Hand-over note: solar crab kit

The customer makes small epoxy solar panels on its own line and wants a toy that sells them: a kit from which a child of 8 or older builds a solar robot crab that walks sideways and works its claws. They plan 200,000 kits a year. It is a cheap toy, so cost weighs more than finish. Later animals should be built from the same pieces.

Power
- One of their panels and no battery: 1.5 V and 80 mA in full sun (0.12 W), 90 mA short-circuited.
- The panel has a 40 x 31 x 1 mm board with 38 x 31 mm of resin, is 3.4 mm thick overall, and takes solder tabs at one end.

What it must do
- Walk at 15 mm/s or more on a smooth table in full sun, and keep walking in three quarters of full sun.
- Open and close its claws as it walks.
- Let the child aim the panel by hand, to at least 35 degrees nose up, and stay there.
- Let the child choose which way it walks.

Building it
- By hand, with no tools, screws or glue.
- No push above 50 N, and the outside pieces must come apart again for another build.

Limits
- Standing with its panel about level, it fits a 110 mm cube wherever the legs have stopped.
- Built weight is 90 g at most.
- It lives indoors and on dry ground, and may sit for months on a sunny windowsill at 50 °C.
- It must pass EN 71 for its age group. The customer asked in particular about fingers near moving parts.

# The design

**1. What 0.12 W can lift**

The hard case is lifting the body with the legs. I take the whole 90 g on a crank throw of 5.2 mm: 0.09 x 9.81 x 5.2 = 4.6 mN m at the cranks. The opposite side always carries part of the weight, which leaves something for pin friction.

A 7 x 12 mm coreless motor should give about 0.040 mN m at 8,000 rpm on 80 mA, and 0.046 mN m stalled on 90 mA. Both figures must be confirmed on samples.

**2. One slotted leg instead of a linkage**

Each leg is one flat piece. A crank pin drives it, and a fixed guide pin 15.2 mm above the crank axle runs in its slot. A rocker in place of the slot would slide less, but it adds a rocker and a pin to each leg, eight pieces in all.

The heel is 12.6 mm below the crank pin and the leg leans 18.9 degrees each way when that pin is level. One turn therefore carries the crab 2 x (10.4 + 2 x 12.6 x sin 18.9°) = 37 mm without slip.

**3. Rocking onto outriggers**

Both cranks of an axle are in phase, and the two axles are half a turn apart. One pair of heels lifts its side while the other pair is in the air. Two heels alone would let the body tip, so a U-frame at each end catches it. The frame's feet are 37.9 mm from the middle and 10.5 mm below the axles. The rock is atan((17.8 − 10.5) / (15.2 + 37.9)) = 8 degrees.

**4. 251 : 1 without a worm**

A worm is compact, but at about 0.3 efficiency it needs 4.6 / (0.040 x 0.3) = 383 : 1. That leaves 21 rpm and 13 mm/s, which is too slow. I use a crown wheel and spur gears, taken at 0.55 overall:

| Stage | Teeth | Module |
|---|---|---|
| Motor to crown | 9 : 40 | 0.4 |
| Crown pinion to green gear | 10 : 48 | 0.4 |
| Green pinion to white gear | 10 : 48 | 0.4 |
| Output to centre axle | 23 : 26 | 0.8 |
| Centre pinion to both crank gears | 12 : 26 | 0.8 |

- Rated torque is 0.040 x 251 x 0.55 = 5.5 mN m, and stall torque is 6.3 mN m.
- Speed is 8,000 / 251 = 32 rpm, or 20 mm/s.
- The motor puts at most 0.49 N on the white gear's teeth, even without losses. With a form factor of 0.25 that is 0.49 / (1.2 x 0.4 x 0.25) = 4 MPa, against about 60 at acetal's yield. What a child puts on them by forcing the legs must still be worked out.
- One pinion drives both crank gears, so both axles turn the same way.

**5. Fitting the drive in a 38.8 mm body**

The crown runs loose on the white gear's shaft, so three wheels need only two steel shafts of 1.5 mm. The motor points at the output axis and its tail is 22.1 mm from it. Laid level it would pass the body's 19.4 mm half width. Upright it would reach 41.7 mm above the axles, through the deck at 40.6. At 45 degrees it fits.

Apart from the motor's own, the drive's bearings are plain moulded holes, with 0.1 mm of play in the gearbox and 0.2 mm outside it.

**6. Claws from the front legs**

The top of each front leg moves anyway. A 21 mm link joins it to the moving jaw, and the other jaw is fixed to the body. Cranks, legs and links lie in layers 5.5 mm apart. Each piece is 5.2 mm thick and passes the next with 0.3 mm to spare.

**7. One pin system for a child's thumb**

Holes are 3.2 mm. Running pins are 3.0 mm. Pressed pins are 3.18 mm, with small ribs that reach 3.4 mm and crush. A full interference fit would turn mould scatter straight into push force, while each rib slides at about 3.5 N.

The fullest fits have eight ribs: a stud, a long pin, a cover, or a U-frame on its two pins. That is 28 N, and I estimate under 40 N with the narrow centring bands.

Snap pins end in a slit oval bulb with a 45 degree back, so they should pull out again at 10 to 15 N. Where several tight pins enter together, one hole is round and the others are 0.5 mm longer toward it. Spare holes in the body, side plates and links serve later animals.

**8. A panel that can be aimed**

A panel fixed on the back would need no joints, but it couldn't be aimed. It goes in a head on a two-pivot neck, and the neck turns in the deck.

- A 15 g head with its centre up to 17.5 mm to one side of a pivot asks 0.015 x 9.81 x 17.5 = 2.6 mN m.
- The neck's acetal halves press each lug with about 3 x 2,600 x 2.05 x 0.125 / 7.5³ = 4.7 N. Over two faces that gives 2 x 0.2 x 4.7 x 2.2 = 4.1 mN m.
- Acetal creeps, so ridges also click into notches every 15 degrees. At half the force their flanks still hold 2.35 x (0.2 / 0.25) x 2.35 = 4.4 mN m.

**9. Leads that reverse the walk**

Two 0.5 mm leads are pinched in a 0.4 mm slot in the deck, then loop freely to ring terminals. Coil springs soldered to the panel press the rings: 1.84 N/mm x 1.2 mm = 2.2 N. A cap's peg passes through each ring's eye. Swapping the rings reverses the motor, so no switch is needed.

**Making, at 200,000 kits a year**

- Injection moulding for every plastic piece. Most flat pieces part at their backs and are cored from there. Walls have draft.
- ABS for case, plates, legs, jaws, links, U-frames, cranks, axle gears and pinion, neck mount and head.
- Acetal for gearbox gears, axles, sleeves, pins and neck halves, most of which run or spring. It also keeps ABS from running on ABS at the pin joints, though not between centre pinion and crank gears: there wear must be tested, with an acetal pinion as the remedy.
- Clear ABS (MABS) for the covers. Polycarbonate could craze under the lasting stress of the press fits.
- Stainless wire for the shafts: one cut plain, the other also upset to a collar and knurled. Coiled and tinned stainless wire for the springs.
- Die-cut foam for the pads under the panel.
- Bought: motor with leads, and ring terminals. The customer supplies the panel.

**Assembly**

1. The factory presses the pinion on the motor and the white gear on its shaft, crimps the rings on the leads, and solders the springs and glues the foam pads to the panel.
2. Lay the output hub, plain shaft, crown, motor, green gear, white gear and output gear in the rear case. Lead the wires out.
3. Close the case and press on both covers.
4. Slide gears and sleeves on the three axles, set these between the side plates, and hang the plates on the body with four guide pins.
5. Press on the cranks, each with the pin hole that takes its leg level and inward. Add legs, jaws and links.
6. Fit the standoff pins and U-frames.
7. Close the head round the panel, fit ears, eyes, rings, terminal caps and neck, and plug it into the deck.

For service the head pulls out once its rings are freed, the outside pins pull out, and a sleeve slides off a freed axle with a finger's push.

**Check against the brief**

| Target | Verdict |
|---|---|
| 1.5 V, 0.12 W panel | Met: its 40 x 31 board fits the head |
| 15 mm/s | 20 mm/s calculated without slip; to be tested |
| Three quarters of full sun | Not shown: 4.7 mN m at stall, where it no longer walks, against 4.6 at 90 g. Too thin: the ratio must rise (15 mm/s allows 329 : 1) or the weight fall; to be tested |
| Claws work while walking | Met, once a turn |
| Panel 35 degrees nose up | Met: 46 degrees, or 35.5 in a notch. Holding after months of creep to be tested |
| Either walking direction | Met, by swapping the rings |
| No tools, 50 N | No tools: met. Under 40 N estimated; to be tested |
| Comes apart | To be tested; pressed pins need larger heads if fingers can't draw them |
| 110 mm cube | Met: 91 high with the body level and about 97 at full rock, 86 along the axles, under 95 across |
| 90 g | About 70 to 80 g estimated; to be weighed |
| 50 °C windowsill | To be tested, press fits above all |
| EN 71 | To be tested. The axle gears are open below and at the ends, and push with 6.3 / 10.4 = 0.6 N; they have no guard yet. Finger gaps and pinch forces at gears, legs and claws must be worked out |
| Later animals | Spare holes provided; no second build proven |
| Low cost | Not costed; to be priced before release |

Weak spots still open:
- The head turns 35 degrees one way but only 8 the other before it meets a claw. The customer must say whether that is enough.
- With all play taken up, the fine gears keep a contact ratio of only about 1.1; mould scatter has yet to be counted in.
- The cranks' hexagon sockets and the axle gears' teeth allow a wrong phase, so the instructions must show it clearly.

design.py (build123d, millimetres) builds the pieces and their assembly, and ends with product, the parts list, where each made piece names the folder of its shop programs. Its other words: bodies: what moves as one, the first standing still; joins: how the copies of a body hold; joints: a tree, each at 0 in the pose drawn; holds_by: the pair that keeps a setting, or hand, or load; flexible: thin and springy; loops: pins that close a linkage; couples: gears, screws, belts and cables; rolls: how it runs on the floor; cables: drawn only; order: each copy with the way it comes from, and how far; show: about six seconds of the product at work; along: threaded on before the wire is fixed; yearly: how many are made in a year; spec: the ratings, loads, sizes and flows of such a product; drives: what moves each axis. Part 1 of 2:

FILE: design.py
"""Solar crab walker: a snap-together kit robot. One motor cranks four slotted legs and snaps two claws."""
import math

from build123d import *


# The kit's pin system
THICK = 5.2  # legs, links, jaws, cranks, side plates and U-frames
PLAY = 0.3  # between pieces that pass each other
HOLE = 3.2
SNUG = 3.15  # a pin where it is snapped in
JOURNAL = 3.0  # a pin or axle where it runs
TIGHT, BAND = 0.02, 0.45  # a press fit's smooth wall, and how little of it is left where a thumb must push it home
PIN_TIGHT, EYE_TIGHT = 0.04, 0.06  # a long pin must hold harder than its bulb; an eye has only its short rim
SLIP = 0.02  # the rest of such a fit is clear by this
CRUSH, RIB_R, LAND = 0.2, 0.25, 1.2  # its ribs are this tight on the diameter, and slide under about 3.5 N each
LEAD_IN = 0.3
MOUTH, MOUTH_DEPTH = 4.2, 1.7  # counterbore that takes a barb
EYE_R = 3.05  # plastic round a hole
WALL = 1.2
DRAFT, DEEP_DRAFT = 1.0, 0.6
SHUT_OFF = 3.0  # the lean of a hook's or tongue's edges, where steel shuts on steel
EDGE_R = 0.4
ROOT_R, RIB_ROOT_R, CORNER_R = 0.6, 0.4, 0.9  # inside a shell: at the foot of its walls and of its ribs, and where two walls meet
FLOAT, PINCH = 0.5, 0.04  # of holes that take pins together one is round; the others are longer toward it, and narrower since only their flats grip
SHANK, SHANK_LANDS = 10.6, (-9.7, -2.8)
SHANK_D, SHANK_FLATS = HOLE - SLIP, 2.9
PIN_HEAD_D, PIN_HEAD_LENGTH, PIN_HEAD_FLATS = 4.9, 4.2, 4.5
COLLAR_D, COLLAR_FLATS = 4.8, 4.3
SPACER = THICK + PLAY
CATCH, BARB_LENGTH = 0.3, 1.5  # a barb stands CATCH beyond its hole's rim
LATCH = 0.2  # end play behind a barb
SLIT, SLIT_DEPTH, TIP_SLIT_DEPTH = 0.9, 6.5, 1.9
STANDOFF_D, STUD_HEAD_D = 3.8, 4.0
GATE_D, DIMPLE_D, DIMPLE_DEPTH, GATE_RADIUS = 0.8, 2.0, 0.4, 4.6  # a gearbox gear's gate is sunk, and lies clear of the faces that run
VESTIGE = 0.5  # the most that a gate leaves standing

# Case; heights (_H) are measured from the crank axles
CASE_HALF = 19.4
CASE_BOTTOM, CASE_TOP = 9.7, 50.3
CASE_PLATE, CASE_RIM, CASE_WALL = 1.5, 3.4, 1.5
DECK_H = 40.6
FLOOR_GAP = 5.6  # half the slot through which the gears reach
BOSS_D, BOSS_DEPTH, PIN_DEPTH, BEARING_DEPTH = 5.8, 6.9, 5.7, 4.0
MID_HOLE = (7.0, 29.0)
TAB_HEIGHTS, TAB_WIDTH = (15.5, 45.2), 4.4
TAB_IN, TAB_OUT = CASE_HALF - CASE_RIM, 17.8
LEAD_SLOT_X, LEAD_SLOT = -17.4, 0.4  # pinches both leads between the halves
POST_D, PEG_D, PEG_LENGTH = 4.6, 2.0, 2.6
NECK_STEM_D, SOCKET_DEPTH, STEM_SLIT = 5.0, 5.6, 2.6
COVER_X, COVER_THICK, COVER_PAD, COVER_BAR = CASE_HALF + 0.1, 2.2, 0.8, 1.3
COVER_HALF = CASE_HALF - 0.1
PAD_X = COVER_X + COVER_THICK + COVER_PAD
COVER_HOLE_Y, COVER_HOLE_HEIGHTS = 14.3, (24.1, 29.5)

# Gearing: (teeth, profile shift)
FINE, COARSE = 0.4, 0.8
MOTOR_PINION, CROWN_TEETH = (9, 0.3), 40
FINE_PINION, FINE_WHEEL = (10, 0.35), (48, -0.35)
OUTPUT_GEAR, AXLE_GEAR, AXLE_PINION = (23, 0.25), (26, -0.25), (12, 0.25)
AXLE_X = COARSE * (AXLE_GEAR[0] + AXLE_PINION[0]) / 2
OUTPUT_H = COARSE * (AXLE_GEAR[0] + OUTPUT_GEAR[0]) / 2
RUNNING = 0.1  # in the gearbox's bearings; with all play taken up the fine stages keep a contact ratio of 1.1
GREEN_DISTANCE, GREEN_ANGLE = FINE * (FINE_WHEEL[0] + FINE_PINION[0]) / 2 - RUNNING / 2, 34
SHAFT_D = 1.5
SHAFT_BORE = SHAFT_D + RUNNING
WHITE_SHAFT_Y, GREEN_SHAFT_Y = (-10.0, 14.5), (-7.0, 10.0)
WHEEL_FACE = 1.2
OUTPUT_TEETH_Y = (-2.6, 0.2)
DOG_FLATS, DOG_LENGTH = 3.4, 2.0  # the white gear's hexagon, which drives the output gear
WHITE_Y = (OUTPUT_TEETH_Y[1] - DOG_LENGTH, 2.6)
SHAFT_COLLAR_D, SHAFT_COLLAR_Y = 2.4, (WHITE_Y[1], 3.1)
GREEN_Y = (0.8, 5.6)
CROWN_Y, CROWN_PITCH_Y, CROWN_BOSS_Y, CROWN_LIFT = (3.4, 10.7), 8.6, 6.4, 0.1
PILOT_D, PILOT_DEPTH = 3.3, 1.2  # the output hub's nose, in the crown gear's back
SPINDLE_D, SPINDLE_END = 5.5, 23.2
THRUST_Y = CASE_HALF - BEARING_DEPTH - 0.15

# Coreless motor, aimed at the output axis
MOTOR_D, MOTOR_LENGTH, MOTOR_SHAFT_D = 7.0, 12.0, 1.0
MOTOR_ANGLE, MOTOR_NOSE = 135, 10.1
MOTOR_PINION_SPAN = (5.8, 8.8)
MOTOR_Y = CROWN_PITCH_Y - FINE * (MOTOR_PINION[0] / 2 + MOTOR_PINION[1])

# Axles
HEX, HEX_PLAY, END_HEX, END_LENGTH = 4.4, 0.15, 2.55, 3.5
GEAR_HUB, GEAR_FLANGE, GEAR_FACE = 2.1, 1.0, 3.0
GEAR_LENGTH = GEAR_HUB + GEAR_FLANGE + GEAR_FACE
PINION_HUB, PINION_FACE = 2.7, 3.0  # leaves 0.7 between each flange and the teeth that pass it
PINION_LENGTH = PINION_HUB + PINION_FACE + GEAR_FLANGE
CRANK_GEAR_Y, CENTRE_GEAR_Y = -1.4, -(GEAR_LENGTH + PINION_LENGTH) / 2
CRANK_STACK, CENTRE_STACK = (CRANK_GEAR_Y, CRANK_GEAR_Y + GEAR_LENGTH), (CENTRE_GEAR_Y, -CENTRE_GEAR_Y)
SLEEVE_D, SLEEVE_LENGTH, SLEEVE_FLANGE = 7.2, 7.4, 1.5
GROOVE_WIDTH, GROOVE_DEPTH, OUTER_GROOVE = 1.0, 0.4, 15.5
TONGUE_WIDTH, BEAD_SETBACK, BEAD_DEPTH = 2.3, 0.6, 0.35  # a sleeve's tongue, and the bead on it that clicks into a groove
GATE_LAND = 1.2

# Linkage
THROW, CRANK_D = 5.2, 18.6
GUIDE_H = 15.2
LEG_WIDTH, LEG_LOW, LEG_HIGH, LEG_END, LEG_CORNER = 7.2, 9.0, 30.0, 3.6, 0.8
LEG_SLOT = (6.8, 22.0)
FOOT_LENGTH, FOOT_WIDTH, FOOT_SLOT = 24.0, 6.6, (9.0, 20.4)
LINK_LENGTH, LINK_SPARE = 21.0, 5.4
JAW_REACH, JAW_SECOND_ANGLE, JAW_MOUTH_DEPTH = 16.7, 37, 1.0
LOW_STUD, FIXED_JAW_ANGLE = (13.7, 40.8), 50.4

# U-frames
U_X, U_HALF, U_TOP, U_BAR, U_PAD_BOTTOM = 35.3, 17.6, 42.4, 7.0, 26.4
U_LEG_BOTTOM, U_PEG, U_SIDE_PEG_H, U_SIDE_PEG_Y = -5.5, 5.0, 34.4, 23.5

# Neck and head; the head is measured from the axis of its ears
NECK_H, NECK_LENGTH, NECK_LEAN, HEAD_PITCH = 45.2, 15.0, 25, 5.5
LUG, LUG_THICK, LUG_R = (-14.0, -6.0), 3.0, 2.9
NECK_PLATE, NECK_GAP, NECK_SQUEEZE = 1.6, 1.8, 0.25  # the halves are leaf springs, spread by NECK_SQUEEZE at each lug
CLICKS, CLICK_WIDTH, CLICK_DEPTH = 24, 0.5, 0.2  # notches round each pivot, which hold the head even when the leaves have crept
NOTCH_RADII, RIDGE_RADII = (2.0, 3.0), (2.1, 2.6)  # the notches run out through the lug's rim
HOOK_WIDTH, HOOK_THICK, HOOK_OUT, HOOK_BARB, HOOK_WINDOW = 3.0, 1.1, 1.75, 0.45, 1.3
HEAD_HALF, HEAD_TOP, HEAD_SEAM, HEAD_REAR = 19.0, 9.2, 7.8, -27.3
SKIRT = [(HEAD_REAR - 1, HEAD_SEAM), (-19.0, HEAD_SEAM), (-14.4, 0), (7.4, 0), (8.0, -2.6), (10.9, -2.6), (12.3, 4.4), (23.6, 6.3), (25.2, 8.2)]
BROW_X, BROW_HALF, BROW_RIB, BROW_PITCH = 22.9, 15.9, 1.0, 7.8
SHELL_HALF, SHELL_TOP, SHELL_FRONT = 17.0, 6.6, 10.5
EAR_D, EAR_Y, EAR_STUB_D, STUB_LENGTH = 11.0, 20.2, 8.4, 1.8
BARREL_X, BARREL_R, BARREL_STUB_D = -22.6, 3.5, 5.0
TROUGH_R, TROUGH_Y, WINDOW_Y = 2.4, (9.6, 15.2), 12.0
CAP_PEG_D, CAP_PEG_Y, EAR_PEG = 2.0, 13.8, 1.0  # every cap has a pilot peg; a terminal cap's goes on through its ring's eye
EYE_Y, EYE_Z, EYE_D, EYE_FRONT, EYE_BORE, EYE_SEAT, EYE_RIM = 7.8, 1.3, 10.0, 18.8, 7.8, 2.4, 1.3
PANEL_X, PANEL_SIZE, PANEL_BOARD = 1.5, (40.0, 31.0), 1.0
RESIN_LENGTH = 38.0  # the board's bare ends lie under the frame
PAD_SIZE, PAD_CORNER, PAD_SQUEEZED, PAD_PLACES = (6.0, 22.0, 3.0), 0.5, 2.1, (-9.0, 5.0)
CONTACT_THICK = 0.3
SPRING_D, SPRING_WIRE, SPRING_COILS, SPRING_FREE = 4.4, 0.5, 5, 6.2  # presses with 2.2 N
SPRING_Y = TROUGH_Y[0] + CONTACT_THICK
SPRING_LENGTH = TROUGH_Y[1] - CONTACT_THICK - SPRING_Y
TERMINAL_LENGTH, TERMINAL_ANGLE = 6.2, 147
LEAD_D = 0.5


def polar(radius, angle, start=(0, 0)):
    return (start[0] + radius * math.cos(math.radians(angle)), start[1] + radius * math.sin(math.radians(angle)))


def bearing(start, end):
    return math.degrees(math.atan2(end[1] - start[1], end[0] - start[0]))


# The right-hand linkage with its crank pin level and inward; the left one mirrors it
CRANK_PIN = (AXLE_X - THROW, 0)
LEG_ANGLE = bearing(CRANK_PIN, (AXLE_X, GUIDE_H))
LEG_TOP = polar(LEG_HIGH, LEG_ANGLE, CRANK_PIN)
JAW_SECOND = polar(JAW_REACH / 2, JAW_SECOND_ANGLE, (JAW_REACH / 2, 0))
JAW_ARM = math.hypot(*JAW_SECOND)
JAW_PIVOT = polar(JAW_REACH, FIXED_JAW_ANGLE, LOW_STUD)
HIGH_STUD = polar(-JAW_ARM, FIXED_JAW_ANGLE - JAW_SECOND_ANGLE / 2, JAW_PIVOT)
SPAN = math.dist(JAW_PIVOT, LEG_TOP)
ARM_ANGLE = bearing(JAW_PIVOT, LEG_TOP) + math.degrees(math.acos((SPAN**2 + JAW_ARM**2 - LINK_LENGTH**2) / (2 * SPAN * JAW_ARM)))
LINK_PIN = polar(JAW_ARM, ARM_ANGLE, JAW_PIVOT)
GREEN_AXIS = polar(GREEN_DISTANCE, GREEN_ANGLE, (0, OUTPUT_H))
HEAD_PIVOT = polar(NECK_LENGTH, 90 + NECK_LEAN, (0, NECK_H))
HEEL = polar(LEG_WIDTH / 2 - LEG_CORNER, LEG_ANGLE - 90, polar(LEG_CORNER - LEG_LOW - LEG_END, LEG_ANGLE))
AXLE_Z = LEG_CORNER - HEEL[1]

# Layers outward from the middle: the back of the cranks and moving jaws, of the legs, and of the links
CRANK_Y, LEG_Y, LINK_Y = (CASE_HALF + layer * SPACER for layer in (1, 2, 3))

LOW = (Align.CENTER, Align.CENTER, Align.MIN)
CUT = Mode.SUBTRACT


def gear_outline(module, teeth, shift):
    """20 degree involute teeth with 0.2 module of backlash to the pair; the first tooth lies on +x."""
    pressure = math.radians(20)
    pitch = module * teeth / 2
    base, root, tip = pitch * math.cos(pressure), pitch + module * (shift - 1.25), pitch + module * (shift + 0.95)

    def half_angle(radius):
        roll = math.acos(min(base / radius, 1))
        thickness = module * (math.pi / 2 + 2 * shift * math.tan(pressure) - 0.1)
        return math.degrees(thickness / (2 * pitch) + math.tan(pressure) - pressure - math.tan(roll) + roll)

    start = max(root, base)
    flank = [start, (2 * start + tip) / 3, tip]
    with BuildLine() as tooth:
        for side in (-1, 1):
            ThreePointArc(*[polar(radius, side * half_angle(radius)) for radius in flank])
            if start > root:
                Line(*[polar(radius, side * half_angle(start)) for radius in (root, start)])
        Line(polar(tip, -half_angle(tip)), polar(tip, half_angle(tip)))
        Line(polar(root, half_angle(start)), polar(root, 360 / teeth - half_angle(start)))
    outline = Face(Wire([edge.rotate(Axis.Z, 360 * step / teeth) for step in range(teeth) for edge in tooth.edges()]))
    return outline if outline.normal_at().Z > 0 else -outline


def profile(points, plane=Plane.XY):
    """A closed outline through the points, on a plane."""
    turning = sum(a[0] * b[1] - b[0] * a[1] for a, b in zip(points, points[1:] + points[:1]))
    with BuildSketch(plane) as outline:
        Polygon(*(points if turning > 0 else points[::-1]), align=None)
    return outline.sketch


def box_outline(x0, x1, y0, y1, plane=Plane.XY):
    return profile([(x0, y0), (x1, y0), (x1, y1), (x0, y1)], plane)


def level(z):
    return Plane.XY.offset(z)


def tapered(width, root, end):
    """The face of a hook or tongue, on the xz plane: it narrows from its root at one height to its end at another."""
    tip = width / 2 - abs(end - root) * math.tan(math.radians(SHUT_OFF))
    return profile([(-width / 2, root), (width / 2, root), (tip, end), (-tip, end)], Plane.XZ)


def pin_holes(places, mouth_depth=MOUTH_DEPTH):
    """The kit's counterbored holes, through a flat piece."""
    with Locations(*[(x, y, THICK) for x, y in places]):
        CounterBoreHole(HOLE / 2, MOUTH / 2, mouth_depth, THICK)


def pivot_holes(places):
    """The same, counterbored from the back for the barb of a head pin"""
    with Locations(*[(x, y, THICK) for x, y in places]):
        CounterSinkHole(HOLE / 2, HOLE / 2 + 0.3, THICK, 90)
    with Locations(*places):
        Cylinder(MOUTH / 2, MOUTH_DEPTH, align=LOW, mode=CUT)


def crush_ribs(diameter, start, end, side=1, count=3, turn=30, size=1.0):
    """Ribs on a pin (side 1) or in a bore (-1), for a mate of this diameter that meets them at start."""
    radius, bite, lead = size * RIB_R, size * CRUSH / 2, math.copysign(0.4, end - start)
    with BuildPart() as rib:
        revolve(profile([(0, start), (radius - 1.5 * bite, start), (radius, start + lead), (radius, end), (0, end)], Plane.XZ), Axis.Z)
    with BuildPart() as ribs:
        with PolarLocations(diameter / 2 + side * (bite - radius), count, turn):
            add(rib.part)
    return ribs.part


def thumb_fit(diameter, start, end, side=1, count=3, turn=30, tight=TIGHT):
    """Crush ribs, which grip, and a narrow band at their end, which centres."""
    near = end - math.copysign(BAND, end - start)
    face, back = (diameter + side * tight) / 2, diameter / 2 - side * RIB_R
    with BuildPart() as fit:
        revolve(profile([(face, near), (face, end), (back, end), (back, near)], Plane.XZ), Axis.Z)
        add(crush_ribs(diameter, start, end, side, count, turn))
    return fit.part


def hexagon(flats):
    with BuildSketch() as outline:
        RegularPolygon(flats / 2, 6, major_radius=False)
    return outline.sketch


def gate_dimple(x, y, z):
    """The room round a pin gate's stub, which stays under a face that looks up."""
    with BuildPart() as dimple:
        with Locations((x, y, z - DIMPLE_DEPTH)):
            Cone(DIMPLE_D / 2 - 0.1, DIMPLE_D / 2, DIMPLE_DEPTH, align=LOW)
            Cylinder(GATE_D / 2, DIMPLE_DEPTH - 0.1, align=LOW, mode=CUT)
    return dimple.part


def top_outline(part):
    return part.faces().sort_by(Axis.Z)[-1].outer_wire().edges()


# Case and covers. A case half is drawn on its outer face, with x and the height as in the robot.
def case_outline():
    with BuildSketch() as outline:
        with BuildLine():
            Polyline((-4.0, CASE_TOP), (-CASE_HALF, CASE_TOP), (-CASE_HALF, CASE_BOTTOM), (CASE_HALF, CASE_BOTTOM), (CASE_HALF, CASE_TOP),
                     (12.0, CASE_TOP), (10.6, CASE_TOP + 3), (8.2, CASE_TOP + 3), (7.0, CASE_TOP + 0.4))
            ThreePointArc((7.0, CASE_TOP + 0.4), (1.4, CASE_TOP - 2.1), (-4.0, CASE_TOP))
        make_face()
    return outline.sketch


def along_motor(z):
    """A plane inside a case half whose x runs from the output axis out along the motor."""
    return Plane((0, OUTPUT_H, z), x_dir=(*polar(1, MOTOR_ANGLE), 0), z_dir=(0, 0, 1))


ROUND_POST, OBLONG_POSTS = (AXLE_X, GUIDE_H), [(-AXLE_X, GUIDE_H), (15.5, 37.9)]
POSTS = [ROUND_POST, *OBLONG_POSTS]
CASE_PINS = [(side * x, h) for side in (-1, 1) for x, h in (LOW_STUD, HIGH_STUD, (AXLE_X, GUIDE_H))]


def post_outlines(diameter, pinch=0.0):
    """The post beside the gears is round and sets the halves to each other; the other two are oblong toward it."""
    with BuildSketch() as outlines:
        with Locations(ROUND_POST):
            Circle(diameter / 2)
        for post in OBLONG_POSTS:
            with Locations(post):
                SlotCenterToCenter(FLOAT, diameter - pinch, rotation=bearing(post, ROUND_POST))
    return outlines.sketch


def rooted(ribs):
    """Ribs on the plate of a case half, rounded where they meet it."""
    with BuildPart() as plate:
        extrude(level(CASE_PLATE) * case_outline(), -WALL / 2, taper=DRAFT)
        add(ribs)
        floors = plate.faces().filter_by(Plane.XY).filter_by_position(Axis.Z, CASE_PLATE - 0.01, CASE_PLATE + 0.01)
        rim = floors.sort_by(SortBy.AREA)[-1].outer_wire().edges()
        fillet([edge for edge in floors.edges() if edge not in rim], ROOT_R)
    return plate.part


def case_half(motor_ribs):
    inner = level(CASE_PLATE)
    rise = CASE_HALF - CASE_PLATE
    with BuildPart() as half:
        # Tray
        extrude(case_outline(), CASE_RIM, taper=-DEEP_DRAFT)
        with BuildSketch(inner):
            add(case_outline())
            offset(amount=-WALL, kind=Kind.INTERSECTION)
        extrude(amount=CASE_RIM, mode=CUT)
        # Deck, with the box that holds the neck's stem and the slot that grips the leads
        with BuildSketch(inner) as deck:
            with Locations((0, DECK_H - CASE_WALL / 2)):
                Rectangle(2 * CASE_HALF - 0.2, CASE_WALL)
            with Locations((0, DECK_H - SOCKET_DEPTH / 2)):
                Rectangle(NECK_STEM_D + 4, SOCKET_DEPTH)
                Rectangle(NECK_STEM_D + 4 - 2 * CASE_WALL, SOCKET_DEPTH - 2 * CASE_WALL, mode=CUT)
            fillet(deck.vertices().filter_by_position(Axis.X, -NECK_STEM_D, NECK_STEM_D), CORNER_R)
        extrude(amount=rise, taper=DEEP_DRAFT)
        extrude(box_outline(LEAD_SLOT_X - 1, LEAD_SLOT_X + 1, DECK_H - 3, DECK_H + 2, level(CASE_HALF)), -LEAD_SLOT / 2, mode=CUT)
        with Locations(Plane((0, DECK_H - SOCKET_DEPTH / 2, CASE_HALF), z_dir=(0, 1, 0))):
            Cylinder(NECK_STEM_D / 2, SOCKET_DEPTH + 1, mode=CUT)
        with Locations(Plane((0, DECK_H - 0.5, CASE_HALF), z_dir=(0, 1, 0))):
            Cone(NECK_STEM_D / 2 - 0.1, NECK_STEM_D / 2 + 0.5, 0.6, align=LOW, mode=CUT)
        # Floor, in two lengths with a window between them for the gears
        for side in (-1, 1):
            extrude(box_outline(side * 5, side * (CASE_HALF - 0.1), CASE_BOTTOM + 0.1, CASE_BOTTOM + 1.4, inner), rise - FLOOR_GAP, taper=DEEP_DRAFT)
        extrude(box_outline(-6, 6, CASE_BOTTOM + 0.1, CASE_BOTTOM + 1.4, inner), 6.0, taper=DEEP_DRAFT)
        # Curved guard round the gears
        with BuildSketch(inner):
            with BuildLine():
                guard = CenterArc((0, OUTPUT_H), 11.2, 170, 58)
            SlotArc(guard, 1.6)
        extrude(amount=rise, taper=DRAFT)
        # Rim, walls and ribs are rounded at the plate
        fillet(half.edges().filter_by_position(Axis.Z, CASE_PLATE - 0.01, CASE_PLATE + 0.01), ROOT_R)
        add(rooted(motor_ribs))
        # Bosses and posts
        with BuildSketch(inner):
            for side in (-1, 1):
                low, high = [(side * x, h) for x, h in (LOW_STUD, HIGH_STUD)]
                with Locations(Pos((low[0] + high[0]) / 2, (low[1] + high[1]) / 2) * Rot(0, 0, bearing(low, high))):
                    SlotCenterToCenter(math.dist(low, high), BOSS_D)
                with Locations((side * AXLE_X, GUIDE_H)):
                    Circle(BOSS_D / 2)
                add(box_outline(side * AXLE_X, side * (CASE_HALF - 0.5), GUIDE_H - BOSS_D / 2, GUIDE_H + BOSS_D / 2))
        extrude(amount=BOSS_DEPTH - CASE_PLATE, taper=DRAFT)
        extrude(inner * post_outlines(POST_D), rise, taper=DRAFT)
        with BuildSketch(inner):
            with Locations(*[(side * MID_HOLE[0], MID_HOLE[1]) for side in (-1, 1)]):
                Circle(BOSS_D / 2)
            with Locations((0, OUTPUT_H)):
                Circle(SPINDLE_D / 2 + 1.5)
        extrude(amount=BEARING_DEPTH - CASE_PLATE)
        # Tabs for the covers
        tip, root = COVER_X + COVER_THICK, CASE_HALF - TAB_OUT
        tab = [(CASE_HALF - 0.5, root), (tip - 0.7, root), (tip, root + 0.5), (tip, CASE_RIM), (CASE_HALF - 0.5, CASE_RIM)]
        for side in (-1, 1):
            for height in TAB_HEIGHTS:
                extrude(profile([(side * x, z) for x, z in tab], Plane.XZ.offset(-height)), TAB_WIDTH / 2, both=True)
        # Pin holes and the output's bearing
        for holes, depth, mouth in ((CASE_PINS, PIN_DEPTH, PIN_DEPTH / 2), ([(side * MID_HOLE[0], MID_HOLE[1]) for side in (-1, 1)], BEARING_DEPTH, WALL)):
            with Locations(*holes):
                Cylinder(HOLE / 2, depth, align=LOW, mode=CUT)
                Cone(HOLE / 2 + 0.35, HOLE / 2 + 0.15, mouth, align=LOW, mode=CUT)
        with Locations((0, OUTPUT_H, BEARING_DEPTH)):
            CounterSinkHole((SPINDLE_D + RUNNING) / 2, (SPINDLE_D + RUNNING) / 2 + LEAD_IN, BEARING_DEPTH, 90)
    return half.part


def idler_seat(top, depth, chamfered):
    """A drafted hole: the green gear's shaft drops in freely, and is centred at the floor."""
    mouth, floor = SHAFT_BORE / 2, (SHAFT_D + SLIP) / 2
    with BuildPart() as seat:
        revolve(profile([(0, top - depth), (floor, top - depth), (mouth, top - LEAD_IN), (mouth + LEAD_IN * chamfered, top), (0, top)], Plane.XZ), Axis.Z)
    return Pos(GREEN_AXIS) * seat.part


def make_rear_case():
    axis = CASE_HALF - MOTOR_Y
    tail, bore = MOTOR_NOSE + MOTOR_LENGTH, (MOTOR_D - TIGHT) / 2
    inner = along_motor(CASE_PLATE)
    # Motor cradle: two cheeks, two saddles and a stop at each end
    with BuildPart() as cradle:
        for side in (-1, 1):
            extrude(box_outline(13.8, tail - 0.8, side * (bore - 0.1), side * (bore + 1.2), inner), axis - CASE_PLATE + 1.5, taper=DEEP_DRAFT)
        for start in (13.8, tail - 3.6):
            extrude(box_outline(start, start + 1.3, -bore - 0.5, bore + 0.5, inner), axis - CASE_PLATE - 1, taper=DEEP_DRAFT)
        with Locations(along_motor(axis) * Pos(MOTOR_NOSE + MOTOR_LENGTH / 2, 0, 0) * Rot(0, 90, 0)):
            Cylinder(bore, MOTOR_LENGTH, mode=CUT)
        for start in (MOTOR_NOSE - 1.15, tail):
            extrude(box_outline(start, start + 1.15, -2.2, 2.2, inner), axis - CASE_PLATE - 1.4, taper=DEEP_DRAFT)
        # Rib behind the crown gear's rim, so that it can't lift out of mesh
        extrude(box_outline(6.5, MOTOR_NOSE - 0.6, -0.7, 0.7, inner), CASE_HALF - CROWN_Y[1] - CROWN_LIFT - CASE_PLATE, taper=DEEP_DRAFT)
    with BuildPart() as case:
        add(case_half(cradle.part))
        # Crush ribs on the cheeks keep the can from turning
        for place in (14.5, tail - 3.0):
            add(along_motor(0).location * Pos(place, 0, 0) * crush_ribs(MOTOR_D, axis + 1.5, CASE_PLATE, -1, 2, 90))
        # Boss for the green gear's shaft, and sockets for the other half's pegs
        top = CASE_HALF - GREEN_Y[1] - 0.2
        with BuildSketch(level(CASE_PLATE)):
            with Locations(GREEN_AXIS):
                Circle(2.1)
        extrude(amount=top - CASE_PLATE, taper=DRAFT)
        add(idler_seat(top, top - CASE_HALF + GREEN_SHAFT_Y[1], chamfered=True), mode=CUT)
        extrude(level(CASE_HALF) * post_outlines(PEG_D, PINCH), -PEG_LENGTH - PLAY, mode=CUT)
    return case.part


def make_front_case():
    # Rib that holds the motor in its cradle
    with BuildPart() as rib:
        extrude(box_outline(13.8, 21.0, -0.8, 0.8, along_motor(CASE_PLATE)), CASE_HALF + MOTOR_Y - MOTOR_D / 2 - CASE_PLATE, taper=DEEP_DRAFT)
    with BuildPart() as case:
        add(case_half(rib.part))
        # Boss for the green gear's shaft, with a finger that stops the gear
        top = CASE_HALF + OUTPUT_TEETH_Y[0] - PLAY
        with BuildSketch(level(CASE_PLATE)):
            with Locations(GREEN_AXIS):
                Circle(2.3)
        extrude(amount=top - CASE_PLATE, taper=DRAFT)
        with BuildSketch(level(top)):
            with BuildLine():
                finger = CenterArc(GREEN_AXIS, 1.4, GREEN_ANGLE - 50, 100)
            SlotArc(finger, 1.1)
        extrude(amount=CASE_HALF + GREEN_Y[0] - 0.2 - top, taper=DEEP_DRAFT)
        add(idler_seat(top, top - CASE_HALF - GREEN_SHAFT_Y[0] + 0.2, chamfered=False), mode=CUT)
        # Pegs: three ribs grip the round socket, and two the flats of each oblong one
        with BuildSketch(level(CASE_HALF)):
            with Locations(*POSTS):
                Circle((PEG_D - SLIP) / 2)
        extrude(amount=PEG_LENGTH)
        chamfer([edge for edge in case.edges().filter_by(GeomType.CIRCLE) if abs(edge.center().Z - CASE_HALF - PEG_LENGTH) < 0.01], 0.3)
        with Locations(ROUND_POST):
            add(thumb_fit(PEG_D, CASE_HALF + LAND, CASE_HALF))
        for post in OBLONG_POSTS:
            with Locations(post):
                add(thumb_fit(PEG_D, CASE_HALF + LAND, CASE_HALF, count=2, turn=bearing(post, ROUND_POST) + 90))
        mirror(about=Plane.XY, mode=Mode.REPLACE)
    return case.part


def cover_outline():
    bottom, top = CASE_BOTTOM - 0.2, CASE_TOP - 0.6
    right = [(4.4, 13.6), (5.4, bottom), (COVER_HALF - 1.2, bottom), (COVER_HALF, bottom + 1.2), (COVER_HALF, top), (9.6, top), (6.0, DECK_H - 0.4)]
    return profile(right + [(-y, h) for y, h in reversed(right)])


def cover(front):
    holes = [(side * COVER_HOLE_Y, height) for side in (-1, 1) for height in COVER_HOLE_HEIGHTS]
    socket = (0, 31.0 if front else 34.0)
    with BuildPart() as lid:
        extrude(cover_outline(), COVER_THICK)
        chamfer(top_outline(lid), 0.6)
        with BuildSketch():
            add(cover_outline())
            offset(amount=-1.3, kind=Kind.INTERSECTION)
        extrude(amount=COVER_THICK - 1.1, mode=CUT)
        # Bosses for standoff pins and for the neck of other builds
        with BuildSketch():
            with Locations(*[(side * COVER_HOLE_Y, sum(COVER_HOLE_HEIGHTS) / 2) for side in (-1, 1)]):
                SlotCenterToCenter(COVER_HOLE_HEIGHTS[1] - COVER_HOLE_HEIGHTS[0], 5.4, rotation=90)
            with Locations(socket):
                Circle(NECK_STEM_D / 2 + 1.6)
        extrude(amount=COVER_THICK + COVER_PAD)
        with Locations(*[(*hole, COVER_THICK + COVER_PAD) for hole in holes]):
            CounterSinkHole(HOLE / 2, HOLE / 2 + 0.1, COVER_THICK + COVER_PAD, 90)
        with Locations(socket):
            Hole(NECK_STEM_D / 2)
        if not front:
            # Raised frame of the back panel
            with BuildSketch(level(COVER_THICK)):
                with Locations((0, 22.0)):
                    RectangleRounded(20, 10, 1.5)
                    RectangleRounded(18, 8, 0.5, mode=CUT)
            extrude(amount=0.5)
        # Framed windows for the case's tabs, each with a sunken bar outside it
        width = TAB_OUT - TAB_IN
        for side in (-1, 1):
            for height in TAB_HEIGHTS:
                low, high = height - (TAB_WIDTH + SLIP) / 2, height + (TAB_WIDTH + SLIP) / 2
                extrude(box_outline(side * (TAB_IN - WALL), side * (COVER_HALF - 0.1), low - WALL, high + WALL), COVER_BAR)
                extrude(box_outline(side * (TAB_IN - SLIP), side * (TAB_OUT + SLIP), low, high), COVER_THICK, mode=CUT)
                extrude(box_outline(side * (TAB_IN - SLIP), side * CASE_HALF, low, high, level(COVER_BAR)), COVER_THICK, mode=CUT)
                # A rib at each end grips the tab, so that nothing has to spring outward behind the claws
                with Locations((side * (TAB_IN + width / 2), height)):
                    add(crush_ribs(TAB_WIDTH, 0, LAND, -1, 2, 90))
    return lid.part


def make_front_cover():
    return cover(front=True)


def make_back_cover():
    return cover(front=False)


# Motor and gearbox. Gears are drawn with z as the robot's y, so that they stack at their places on the shafts.
def make_motor():
    with BuildPart() as motor:
        Cylinder(MOTOR_D / 2, MOTOR_LENGTH, align=LOW)
        chamfer(motor.edges().filter_by(GeomType.CIRCLE), 0.25)
        Cylinder(MOTOR_SHAFT_D / 2 + 0.03, 3, align=LOW, mode=CUT)
    return motor.part


def make_motor_shaft():
    with BuildPart() as shaft:
        with Locations((0, 0, MOTOR_PINION_SPAN[0] - MOTOR_NOSE)):
            Cylinder(MOTOR_SHAFT_D / 2, MOTOR_NOSE - MOTOR_PINION_SPAN[0] + 2.95, align=LOW)
    return shaft.part


def make_motor_pinion():
    with BuildPart() as pinion:
        extrude(gear_outline(FINE, *MOTOR_PINION), MOTOR_PINION_SPAN[1] - MOTOR_PINION_SPAN[0])
        Hole((MOTOR_SHAFT_D - TIGHT / 2) / 2)
        add(crush_ribs(MOTOR_SHAFT_D, MOTOR_PINION_SPAN[1] - MOTOR_PINION_SPAN[0], 0, -1, size=0.6))
    return pinion.part


def make_crown_gear():
    pitch = FINE * CROWN_TEETH / 2
    web, root, tip = CROWN_Y[1] - WHEEL_FACE, CROWN_PITCH_Y + 1.25 * FINE, CROWN_PITCH_Y - 0.9 * FINE
    with BuildPart() as tooth:
        extrude(profile([(-0.42, root), (0.42, root), (0.11, tip), (-0.11, tip)], Plane.YZ.offset(pitch - 0.5)), 1.1)
    with BuildPart() as crown:
        with BuildSketch(Plane.XZ):
            Polygon((0, web), (pitch - 0.6, web), (pitch - 0.6, root), (pitch + 0.7, root), (pitch + 0.7, CROWN_Y[1]), (0, CROWN_Y[1]), align=None)
        revolve(axis=Axis.Z)
        with PolarLocations(0, CROWN_TEETH):
            add(tooth.part)
        with BuildSketch(level(web)):
            Circle(PILOT_D / 2 + 1.3)
        extrude(amount=CROWN_BOSS_Y - web, taper=DRAFT)
        extrude(level(CROWN_Y[0]) * gear_outline(FINE, *FINE_PINION), CROWN_BOSS_Y - CROWN_Y[0])
        with Locations(Plane((0, 0, CROWN_Y[0]), z_dir=(0, 0, -1))):
            CounterSinkHole(SHAFT_BORE / 2, SHAFT_BORE / 2 + 0.15, CROWN_Y[1] - CROWN_Y[0], 90)
        # The hub's nose centres it in this recess until the shaft comes
        with Locations((0, 0, CROWN_Y[1])):
            CounterSinkHole((PILOT_D + PLAY) / 2, (PILOT_D + PLAY) / 2 + LEAD_IN, PILOT_DEPTH, 90)
        add(gate_dimple(GATE_RADIUS, 0, CROWN_Y[1]), mode=CUT)
    return crown.part


def make_green_gear():
    with BuildPart() as gear:
        extrude(level(GREEN_Y[1] - WHEEL_FACE) * gear_outline(FINE, *FINE_WHEEL), WHEEL_FACE)
        extrude(level(GREEN_Y[0]) * gear_outline(FINE, *FINE_PINION), GREEN_Y[1] - GREEN_Y[0] - WHEEL_FACE)
        with Locations((0, 0, GREEN_Y[1])):
            CounterSinkHole(SHAFT_BORE / 2, SHAFT_BORE / 2 + LEAD_IN, GREEN_Y[1] - GREEN_Y[0], 90)
        add(gate_dimple(GATE_RADIUS, 0, GREEN_Y[1]), mode=CUT)
    return gear.part


def make_white_gear():
    """The factory presses it over the shaft's knurl, up to the collar."""
    wheel = WHITE_Y[1] - WHEEL_FACE
    with BuildPart() as gear:
        extrude(level(WHITE_Y[0]) * hexagon(DOG_FLATS), DOG_LENGTH)
        chamfer(gear.edges().group_by(Axis.Z)[0], LEAD_IN)
        with Locations((0, 0, OUTPUT_TEETH_Y[1])):
            Cylinder(2.5, wheel - OUTPUT_TEETH_Y[1], align=LOW)
        extrude(level(wheel) * gear_outline(FINE, *FINE_WHEEL), WHEEL_FACE)
        with Locations((0, 0, WHITE_Y[1])):
            CounterSinkHole((SHAFT_D - TIGHT) / 2, SHAFT_D / 2 + 0.15, WHITE_Y[1] - WHITE_Y[0], 90)
        add(gate_dimple(GATE_RADIUS, 0, WHITE_Y[1]), mode=CUT)
    return gear.part


def shaft_profile(span, collar=None):
    radius, rim = SHAFT_D / 2, SHAFT_COLLAR_D / 2
    middle = [(radius, collar[0]), (rim, collar[0]), (rim, collar[1]), (radius, collar[1])] if collar else []
    return [(0, span[0]), (radius - LEAD_IN, span[0]), (radius, span[0] + LEAD_IN), *middle, (radius, span[1] - LEAD_IN), (radius - LEAD_IN, span[1]), (0, span[1])]


def steel_shaft(span, collar=None):
    with BuildPart() as shaft:
        revolve(profile(shaft_profile(span, collar), Plane.XZ), Axis.Z)
    return shaft.part


def make_output_shaft():
    return steel_shaft(WHITE_SHAFT_Y, SHAFT_COLLAR_Y)


def make_idler_shaft():
    return steel_shaft(GREEN_SHAFT_Y)


def make_output_gear():
    """It slides over the shaft and the white gear's hexagon, and stops on that gear, which the shaft's collar backs."""
    low, high = OUTPUT_TEETH_Y
    bore, socket, journal, floor = (SHAFT_D + SLIP) / 2, WHITE_SHAFT_Y[0] - 0.5, SPINDLE_D / 2, WHITE_Y[0] - LATCH
    with BuildPart() as gear:
        extrude(level(low) * gear_outline(COARSE, *OUTPUT_GEAR), high - low)
        with BuildSketch(level(low)):
            Circle(6.9)
        extrude(amount=1.3, mode=CUT)
        revolve(profile([(0, high - 1), (3.6, high - 1), (3.45, -THRUST_Y), (journal, -THRUST_Y), (journal, -CASE_HALF),
                         (journal - 0.08, LEAD_IN - SPINDLE_END), (journal - 0.35, -SPINDLE_END), (0, -SPINDLE_END)], Plane.XZ), Axis.Z)
        extrude(level(floor) * hexagon(DOG_FLATS + RUNNING), high - floor, mode=CUT)
        revolve(profile([(0, floor), (bore + LEAD_IN, floor), (bore, floor - LEAD_IN), (bore, socket), (HOLE / 2 - 0.13, socket),
                         (HOLE / 2, -SPINDLE_END), (0, -SPINDLE_END)], Plane.XZ), Axis.Z, mode=CUT)
        add(thumb_fit(SHAFT_D, WHITE_SHAFT_Y[0] + LEAD_IN + LAND, WHITE_SHAFT_Y[0] + LEAD_IN, -1))
        add(gate_dimple(GATE_RADIUS, 0, high), mode=CUT)
    return gear.part


def make_output_hub():
    """The shaft bottoms in its bore, which leaves the crown gear 0.4 of end play between the nose and the shaft's collar."""
    nose, step = CROWN_Y[1] - PILOT_DEPTH + CROWN_LIFT, CROWN_Y[1] + 0.5
    bore, floor, journal = (SHAFT_D + SLIP) / 2, WHITE_SHAFT_Y[1], SPINDLE_D / 2
    with BuildPart() as hub:
        revolve(profile([(bore + 0.2, nose), (PILOT_D / 2 - 0.15, nose), (PILOT_D / 2, nose + LEAD_IN), (PILOT_D / 2, step), (2.3, step), (2.4, THRUST_Y - WALL),
                         (4.0, THRUST_Y - WALL), (4.0, THRUST_Y), (journal, THRUST_Y), (journal, CASE_HALF), (journal - 0.08, SPINDLE_END - LEAD_IN),
                         (journal - 0.35, SPINDLE_END), (HOLE / 2, SPINDLE_END), (HOLE / 2 - 0.07, floor + WALL),
                         (0, floor + WALL), (0, floor), (bore - 0.15, floor), (bore - 0.15, floor - 0.1), (bore, floor - LEAD_IN), (bore, nose + LEAD_IN)], Plane.XZ), Axis.Z)
        add(thumb_fit(SHAFT_D, floor - LEAD_IN - LAND, floor - LEAD_IN, -1))
    return hub.part


# Chassis
def make_side_plate():
    half, bottom, top, fork, prong_top = AXLE_X + 3.7, -3.3, CASE_BOTTOM - 0.3, AXLE_X - 3.7, GUIDE_H + 3.2
    right = [(half, bottom), (half, prong_top), (fork, prong_top), (fork, top + 1.2), (fork - 1.2, top)]
    with BuildPart() as plate:
        extrude(profile(right + [(-x, h) for x, h in reversed(right)]), THICK, taper=DRAFT)
        fillet(top_outline(plate), EDGE_R)
        for side in (-1, 1):
            # Sunken corners, where other builds pin on their extensions
            corner = [(6.8, bottom - 1), (half + 1, bottom - 1), (half + 1, top - 0.4), (fork + 0.5, top - 0.4), (fork + 0.5, 2.9), (6.8, 2.9)]
            extrude(profile([(side * x, h) for x, h in corner], level(THICK / 2)), THICK, mode=CUT)
            # Fork that the guide pin is pressed through
            with Locations((side * AXLE_X, GUIDE_H)):
                Hole(HOLE / 2)
            with BuildSketch(Plane((side * AXLE_X, GUIDE_H, 0))):
                add(profile([(-1.3, 0), (1.3, 0), (1.3, 1.6), (2.3, 3.4), (-2.3, 3.4), (-1.3, 1.6)]))
            extrude(amount=THICK, taper=-DEEP_DRAFT, mode=CUT)
            # Coring, from the back
            pocket = [(2.9, -2.0), (5.5, -2.0), (5.5, 4.2), (fork - 0.8, 4.2), (fork - 0.8, top - 1.3), (2.9, top - 1.3)]
            extrude(profile([(side * x, h) for x, h in pocket]), THICK - 1.4, taper=DRAFT, mode=CUT)
            extrude(box_outline(side * (fork + 1.3), side * (half - 1.3), top + 0.9, GUIDE_H - 2.9), THICK - 1.4, taper=DRAFT, mode=CUT)
        holes = [(AXLE_X, 0), (AXLE_X, THROW), (AXLE_X - THROW, 0)]
        with Locations((0, 0), (0, THROW), *[(side * x, h) for side in (-1, 1) for x, h in holes]):
            Hole(HOLE / 2)
    return plate.part


def axle(cranked, stack):
    """stack: where its gears begin and end. A groove beyond each of these places takes a sleeve's bead; either end may go first."""
    shoulder = CASE_HALF - 0.1
    grooves = {round(side * y, 2) for side in (-1, 1) for y in (stack[0] - BEAD_SETBACK, stack[1] + BEAD_SETBACK, OUTER_GROOVE)}
    with BuildPart() as bar:
        extrude(hexagon(HEX), shoulder, both=True)
        chamfer(bar.edges().group_by(Axis.Z)[0] + bar.edges().group_by(Axis.Z)[-1], LEAD_IN)
        with BuildSketch(Plane.XZ):
            with Locations(*[(HEX / 2 - GROOVE_DEPTH, y) for y in sorted(grooves)]):
                Rectangle(2, GROOVE_WIDTH, align=(Align.MIN, Align.CENTER))
        revolve(axis=Axis.Z, mode=CUT)
        Cylinder(JOURNAL / 2, 2 * (CRANK_Y if cranked else CASE_HALF + THICK))
        if cranked:
            extrude(hexagon(END_HEX), CRANK_Y + END_LENGTH, both=True)
        ends = bar.faces().sort_by(Axis.Z)
        chamfer(ends[0].edges() + ends[-1].edges(), 0.3)
    return bar.part


def make_crank_axle():
    return axle(True, CRANK_STACK)


def make_centre_axle():
    return axle(False, CENTRE_STACK)


def make_axle_gear():
    with BuildPart() as gear:
        Cylinder(SLEEVE_D / 2, GEAR_HUB, align=LOW)
        with Locations((0, 0, GEAR_HUB)):
            Cylinder(10.0, GEAR_FLANGE, align=LOW)
        extrude(level(GEAR_HUB + GEAR_FLANGE) * gear_outline(COARSE, *AXLE_GEAR), GEAR_FACE)
        # Two rings core it out from the back
        with BuildSketch(level(GEAR_LENGTH)):
            for radius in (7.2, 4.6):
                Circle(radius + 0.7)
                Circle(radius - 0.7, mode=CUT)
        extrude(amount=-2.4, mode=CUT)
        extrude(hexagon(HEX + HEX_PLAY), GEAR_LENGTH, mode=CUT)
        # Land for the gate on the flange's rim, behind one tooth; it passes the next axle's hub with 0.6 to spare
        extrude(box_outline(SLEEVE_D, gear.part.bounding_box().max.X, -GATE_LAND / 2, GATE_LAND / 2, level(GEAR_HUB)), GEAR_FLANGE)
    return gear.part


def make_axle_pinion():
    with BuildPart() as pinion:
        Cone(SLEEVE_D / 2 - 0.1, SLEEVE_D / 2, PINION_HUB, align=LOW)
        extrude(level(PINION_HUB) * gear_outline(COARSE, *AXLE_PINION), PINION_FACE)
        with Locations((0, 0, PINION_HUB + PINION_FACE)):
            Cylinder(6.1, GEAR_FLANGE, align=LOW)
        extrude(hexagon(HEX + HEX_PLAY), PINION_LENGTH, mode=CUT)
    return pinion.part


def make_sleeve():
    """It slides on the axle until its bead clicks into a groove, and a finger's push of some 5 N frees it; the spur gears put no thrust on it."""
    middle, wall, crest = SLEEVE_LENGTH - BEAD_SETBACK, HEX / 2 + 0.1, HEX / 2 - BEAD_DEPTH
    with BuildPart() as sleeve:
        extrude(hexagon(7.9), SLEEVE_FLANGE)
        with BuildSketch(level(SLEEVE_FLANGE)):
            Circle(SLEEVE_D / 2 + 0.05)
        extrude(amount=SLEEVE_LENGTH - SLEEVE_FLANGE, taper=DRAFT)
        fillet(top_outline(sleeve), EDGE_R)
        extrude(hexagon(HEX + HEX_PLAY), SLEEVE_LENGTH, mode=CUT)
        # Bead, whose 45 degree flanks wedge between the groove's edges
        foot, top = GROOVE_WIDTH / 2 + wall - HEX / 2, GROOVE_WIDTH / 2 - BEAD_DEPTH
        extrude(profile([(wall, middle - foot), (crest, middle - top), (crest, middle + top), (wall, middle + foot)], Plane.YZ), TONGUE_WIDTH / 2, both=True)
        # Two slits in the skirt free its tapered tongue
        with BuildPart(mode=CUT):
            extrude(box_outline(-TONGUE_WIDTH / 2 - SLIT, TONGUE_WIDTH / 2 + SLIT, 1, SLEEVE_D, level(SLEEVE_FLANGE)), SLEEVE_LENGTH, taper=-DEEP_DRAFT)
            extrude(tapered(TONGUE_WIDTH, SLEEVE_FLANGE, 2 * SLEEVE_LENGTH), 2 * SLEEVE_D, both=True, mode=CUT)
    return sleeve.part


def make_crank():
    holes = [polar(THROW, 90 * quarter) for quarter in range(4)]
    with BuildPart() as crank:
        with BuildSketch():
            Circle(CRANK_D / 2)
        extrude(amount=THICK, taper=DRAFT)
        fillet(top_outline(crank), 0.7)
        # Coring, from the back
        with BuildSketch():
            Circle(CRANK_D / 2 - 1.3)
            Circle(3.0, mode=CUT)
            for turn in (0, 90):
                Rectangle(CRANK_D, MOUTH + 2.0, rotation=turn, mode=CUT)
        extrude(amount=THICK - 1.4, taper=DRAFT, mode=CUT)
        # It stops on the journal's shoulder, and its socket has room left for the gate on the axle's end
        extrude(hexagon(END_HEX + SLIP), END_LENGTH + VESTIGE, mode=CUT)
        add(crush_ribs(END_HEX, END_LENGTH - 2 * LAND, END_LENGTH + VESTIGE, -1))
        pivot_holes(holes)
        with Locations((0, 0, THICK)):
            Hole(1.0, 0.25)
    return crank.part


# Legs and claws. Flat pieces lie on their backs; hand 1 has the foot on +x.
def leg(hand, tab):
    with BuildPart() as limb:
        with BuildSketch() as outline:
            with Locations((0, (LEG_HIGH - LEG_LOW) / 2)):
                Rectangle(LEG_WIDTH, LEG_HIGH + LEG_LOW + 2 * LEG_END)
            with Locations((hand * FOOT_LENGTH / 2, 0)):
                Rectangle(FOOT_LENGTH, FOOT_WIDTH)
            armpits = [corner for corner in outline.vertices() if abs(corner.Y) < FOOT_WIDTH and abs(corner.X) < LEG_WIDTH]
            corners = [corner for corner in outline.vertices() if corner not in armpits]
            fillet(corners, LEG_CORNER)
            fillet([corner for corner in outline.vertices() if abs(corner.Y) < FOOT_WIDTH and abs(corner.X) < LEG_WIDTH], 1.5)
        extrude(amount=THICK, taper=DRAFT)
        fillet(top_outline(limb), EDGE_R)
        if tab:
            shape = [(3.0, LEG_HIGH - 7.5), (5.4, LEG_HIGH - 6.0), (5.4, LEG_HIGH + 1.0), (3.0, LEG_HIGH + 2.0)]
            extrude(profile([(hand * x, y) for x, y in shape]), THICK / 2, taper=DRAFT)
        # Stepped slots for the guide pin and in the foot
        for width, floor, depth in ((HOLE, 0, THICK), (MOUTH, THICK - MOUTH_DEPTH, MOUTH_DEPTH)):
            with BuildSketch(level(floor)):
                SlotCenterPoint((0, sum(LEG_SLOT) / 2), (0, LEG_SLOT[1]), width)
                SlotCenterPoint((hand * sum(FOOT_SLOT) / 2, 0), (hand * FOOT_SLOT[1], 0), width)
            extrude(amount=depth, taper=-DEEP_DRAFT, mode=CUT)
        pin_holes([(0, -LEG_LOW), (0, 0)])
        (pivot_holes if tab else pin_holes)([(0, LEG_HIGH)])
        # Coring, from the back
        with BuildSketch():
            with Locations((0, -LEG_LOW / 2)):
                Rectangle(LEG_WIDTH - 2.6, 2.6)
            with Locations((0, LEG_HIGH - 4.5)):
                Rectangle(LEG_WIDTH - 2.6, 2.0)
            with Locations((hand * 4.5, 0)):
                Rectangle(2.6, FOOT_WIDTH - 2.6)
        extrude(amount=THICK - MOUTH_DEPTH - 0.2, taper=DRAFT, mode=CUT)
    return limb.part


def make_front_right_leg():
    return leg(1, tab=True)


def make_front_left_leg():
    return leg(-1, tab=True)


def make_rear_right_leg():
    return leg(-1, tab=False)


def make_rear_left_leg():
    return leg(1, tab=False)


def make_link():
    with BuildPart() as link:
        with BuildSketch():
            with BuildLine():
                splay = 5
                for side in (-1, 1):
                    ThreePointArc(polar(EYE_R, side * (90 + splay)), (LINK_LENGTH / 2, side * 3.5), polar(EYE_R, side * (90 - splay), (LINK_LENGTH, 0)))
                CenterArc((0, 0), EYE_R, 90 + splay, 180 - 2 * splay)
                CenterArc((LINK_LENGTH, 0), EYE_R, splay - 90, 180 - 2 * splay)
            make_face()
        extrude(amount=THICK, taper=DRAFT)
        fillet(top_outline(link), EDGE_R)
        pin_holes([(0, 0), (LINK_LENGTH - LINK_SPARE, 0), (LINK_LENGTH, 0)])
        # Coring, from the back
        extrude(box_outline(3.2, LINK_LENGTH - LINK_SPARE - 3.2, -2.1, 2.1), THICK - 1.4, taper=DRAFT, mode=CUT)
    return link.part


JAW_WEB = (1.2, 2.4)

def make_jaw_a():
    """An S of two webbed half discs on a straight back."""
    middle = JAW_REACH / 2
    rim, outside = 1.15, middle + EYE_R
    tip = (JAW_REACH, 0)
    with BuildSketch() as pocket:
        with Locations((middle, 0)):
            Circle(outside - rim)
        add(box_outline(0, JAW_REACH + EYE_R, rim - EYE_R, outside), mode=Mode.INTERSECT)
        Circle(EYE_R, mode=CUT)
        with Locations(Pos((JAW_REACH + JAW_SECOND[0]) / 2, JAW_SECOND[1] / 2) * Rot(0, 0, bearing(tip, JAW_SECOND))):
            SlotCenterToCenter(math.dist(tip, JAW_SECOND), 2 * EYE_R, mode=CUT)
    lobe = pocket.faces().sort_by(SortBy.AREA)[-1]
    with BuildSketch() as window:
        add(lobe)
        with Locations((middle - 0.6, -2.6)):
            Circle(5.2, mode=Mode.INTERSECT)
    with BuildPart() as claw:
        with BuildSketch():
            SlotCenterToCenter(2 * JAW_REACH, 2 * EYE_R)
            for end in (-1, 1):
                with BuildSketch():
                    with Locations((end * middle, 0)):
                        Circle(outside)
                    split(bisect_by=Plane.ZX, keep=Keep.TOP if end > 0 else Keep.BOTTOM)
        extrude(amount=THICK, taper=DEEP_DRAFT)
        fillet(top_outline(claw), 0.25)
        for turn in (0, 180):
            extrude(Rot(0, 0, turn) * lobe, JAW_WEB[0], mode=CUT)
            extrude(Pos(0, 0, JAW_WEB[1]) * Rot(0, 0, turn) * lobe, THICK, mode=CUT)
            extrude(Rot(0, 0, turn) * window.sketch, THICK, mode=CUT)
        pin_holes([(end * x, end * y) for end in (-1, 1) for x, y in (tip, JAW_SECOND)], JAW_MOUTH_DEPTH)
        pivot_holes([(0, 0)])
    return claw.part


def make_jaw_b():
    return mirror(make_jaw_a(), Plane.XZ)


def hex_peg(length):
    """A hexagon with rounded corners and a pointed end, for a pin hole."""
    with BuildPart() as peg:
        revolve(profile([(0, 0), (SHANK_D / 2, 0), (SHANK_D / 2, length - 0.6), (SHANK_D / 2 - 0.4, length), (0, length)], Plane.XZ), Axis.Z)
        extrude(hexagon(SHANK_FLATS), length, mode=Mode.INTERSECT)
    return peg.part


def make_u_frame():
    inside = 2 * COVER_HOLE_Y - U_HALF
    bar_hole = U_TOP - U_BAR / 2
    with BuildPart() as frame:
        with BuildSketch() as head:
            add(box_outline(-U_HALF, U_HALF, U_PAD_BOTTOM, U_TOP))
            add(box_outline(-inside, inside, U_PAD_BOTTOM, U_TOP - U_BAR), mode=CUT)
            fillet(head.vertices(), 1.2)
        extrude(amount=THICK)
        fillet(top_outline(frame), EDGE_R)
        # Eight-sided legs with pegs
        quarter = [(3.15, 0.9), (1.7, 2.2)]
        section = quarter + [(-x, z) for x, z in reversed(quarter)]
        section += [(-x, -z) for x, z in section]
        for side in (-1, 1):
            foot = Plane((side * COVER_HOLE_Y, U_LEG_BOTTOM, THICK / 2), x_dir=(1, 0, 0), z_dir=(0, 1, 0))
            extrude(profile(section, foot), U_PAD_BOTTOM - U_LEG_BOTTOM + 1)
            flank = Plane((side * U_HALF, U_SIDE_PEG_H, THICK / 2), x_dir=(0, 1, 0), z_dir=(side, 0, 0))
            add(foot.reverse().location * hex_peg(U_PEG))
            add(flank.location * hex_peg(U_SIDE_PEG_Y - U_HALF))
            with Locations(flank):
                Cone(MOUTH / 2, MOUTH / 2 - 0.3, 0.8, align=LOW)
        pin_holes([(step * COVER_HOLE_Y, bar_hole) for step in (-1, 0, 1)] + [(-COVER_HOLE_Y, COVER_HOLE_HEIGHTS[1])])
        # Under its round mouth, the other standoff pin's hole is oblong along the bar
        with Locations((COVER_HOLE_Y, COVER_HOLE_HEIGHTS[1], THICK)):
            Hole(MOUTH / 2, MOUTH_DEPTH)
        with BuildSketch():
            with Locations((COVER_HOLE_Y, COVER_HOLE_HEIGHTS[1])):
                SlotCenterToCenter(FLOAT, HOLE - PINCH)
        extrude(amount=THICK, mode=CUT)
        # Coring, from the back
        with BuildSketch():
            with Locations(*[(side * COVER_HOLE_Y / 2, bar_hole) for side in (-1, 1)]):
                Rectangle(COVER_HOLE_Y - 6.2, U_BAR - 2.6)
            with Locations(*[(side * COVER_HOLE_Y, (bar_hole + COVER_HOLE_HEIGHTS[1]) / 2) for side in (-1, 1)]):
                Rectangle(4.0, 3.2)
            with Locations(*[(side * COVER_HOLE_Y, (U_PAD_BOTTOM + U_LEG_BOTTOM) / 2) for side in (-1, 1)]):
                Rectangle(2.4, U_PAD_BOTTOM - U_LEG_BOTTOM - 3)
        extrude(amount=3.3, taper=DRAFT, mode=CUT)
    return frame.part


# Pins stand on the shoulder above their shanks
def shank(tight):
    """A shank for two pieces, with four ribs in each."""
    with BuildPart() as ribbed:
        add(Rot(180, 0, 0) * hex_peg(SHANK))
        for start in SHANK_LANDS:
            add(thumb_fit(HOLE, start, start + LAND, count=4, turn=0, tight=tight))
    return ribbed.part


def flats(across, start, end):
    """Two grip flats on a pin's head or collar."""
    for side in (-1, 1):
        extrude(box_outline(-across, across, side * across / 2, side * across, level(start)), end - start, mode=CUT)


def slit(tip, depth, width=SLIT):
    with BuildSketch(Plane.XZ) as cut:
        with Locations((0, tip)):
            SlotOverall(2 * depth, width, rotation=90)
    return cut.sketch


def split_tip(shoulder, hole=HOLE, depth=SLIT_DEPTH, width=SLIT):
    """An oval bulb, which passes its hole when the slit closes by CATCH a side. Its back slopes at 45 degrees, so that a pull of 10 to 15 N frees it."""
    way, rim = math.copysign(1, shoulder), hole / 2
    outline = [(0, -0.1), (rim - 0.1, -0.1), (rim + CATCH + 0.1, CATCH + 0.1), (rim - 0.1, BARB_LENGTH - 0.2), (rim - 0.4, BARB_LENGTH), (0, BARB_LENGTH)]
    with BuildPart(mode=Mode.PRIVATE) as bulb:
        revolve(profile([(radius, shoulder + way * z) for radius, z in outline], Plane.XZ), Axis.Z)
        with BuildSketch(level(shoulder)):
            SlotOverall(hole + 2 * CATCH, hole - 0.1)
        extrude(amount=2 * BARB_LENGTH, both=True, mode=Mode.INTERSECT)
    add(bulb.part)
    extrude(slit(shoulder + way * BARB_LENGTH, depth, width), hole, both=True, mode=CUT)


PIVOT_GRIP = THICK + SPACER - MOUTH_DEPTH + LATCH  # from a head pin's head to its barb
TIP_GRIP = THICK - MOUTH_DEPTH + LATCH  # from the back of one flat piece to the barb beyond its hole


def make_head_pin():
    radius = PIN_HEAD_D / 2
    with BuildPart() as pin:
        revolve(profile([(0, -PIVOT_GRIP), (SNUG / 2, -PIVOT_GRIP), (SNUG / 2, -SPACER - 0.2), (JOURNAL / 2, -SPACER), (JOURNAL / 2, 0),
                         (radius, 0), (radius, PIN_HEAD_LENGTH), (0, PIN_HEAD_LENGTH)], Plane.XZ), Axis.Z)
        fillet(top_outline(pin), 0.5)
        flats(PIN_HEAD_FLATS, 0, 1.6)
        split_tip(-PIVOT_GRIP)
    return pin.part


def make_long_pin():
    barb = SPACER + PLAY + TIP_GRIP
    with BuildPart() as pin:
        revolve(profile([(0, 0), (COLLAR_D / 2 - 0.2, 0), (COLLAR_D / 2, 0.6), (COLLAR_D / 2, SPACER), (JOURNAL / 2, SPACER), (JOURNAL / 2, barb), (0, barb)], Plane.XZ), Axis.Z)
        flats(COLLAR_FLATS, 1.2, SPACER)
        add(shank(PIN_TIGHT))
        split_tip(barb)
    return pin.part


def make_standoff_pin():
    """It is pushed into a cover and a U-frame up to its shoulders. It is solid and ribbed in both holes, to carry the frame's long lever"""
    inner, collar, radius = COVER_X - PAD_X, U_X - PAD_X, SHANK_D / 2
    waist, tip = collar - SPACER, collar + THICK - 0.1
    with BuildPart() as pin:
        revolve(profile([(0, inner), (radius - LEAD_IN, inner), (radius, inner + LEAD_IN), (radius, 0), (STANDOFF_D / 2, 0), (STANDOFF_D / 2, waist),
                         (COLLAR_D / 2, waist + 0.9), (COLLAR_D / 2, collar), (radius, collar), (radius, tip), (0, tip)], Plane.XZ), Axis.Z)
        fillet(top_outline(pin), EDGE_R)
        flats(COLLAR_FLATS, waist + 1.4, collar)
        extrude(slit(tip, TIP_SLIT_DEPTH), COLLAR_D, both=True, mode=CUT)
        add(thumb_fit(HOLE, -1 - LAND, -1, count=4, turn=0))
        add(thumb_fit(HOLE, collar + 1 + LAND, collar + 1, count=4, turn=0))
    return pin.part


def make_stud():
    tip = 3.0
    with BuildPart() as stud:
        revolve(profile([(0, 0), (COLLAR_D / 2, 0), (COLLAR_D / 2, 0.9), (STUD_HEAD_D / 2 - 0.3, 1.1), (STUD_HEAD_D / 2, 1.8), (STUD_HEAD_D / 2, tip), (0, tip)], Plane.XZ), Axis.Z)
        fillet(top_outline(stud), 0.7)
        extrude(slit(tip, TIP_SLIT_DEPTH), COLLAR_D, both=True, mode=CUT)
        add(shank(TIGHT))
    return stud.part


# Neck
def clicks(count, inner, outer):
    """Radial ridges of V section round the z axis, which point down from z = 0."""
    section = [(-CLICK_WIDTH / 2, 0.1), (-CLICK_WIDTH / 2, 0), (0, -CLICK_DEPTH), (CLICK_WIDTH / 2, 0), (CLICK_WIDTH / 2, 0.1)]
    with BuildPart() as ridge:
        extrude(profile(section, Plane.YZ.offset(inner)), outer - inner)
    with BuildPart() as ridges:
        with PolarLocations(0, count):
            add(ridge.part)
    return ridges.part
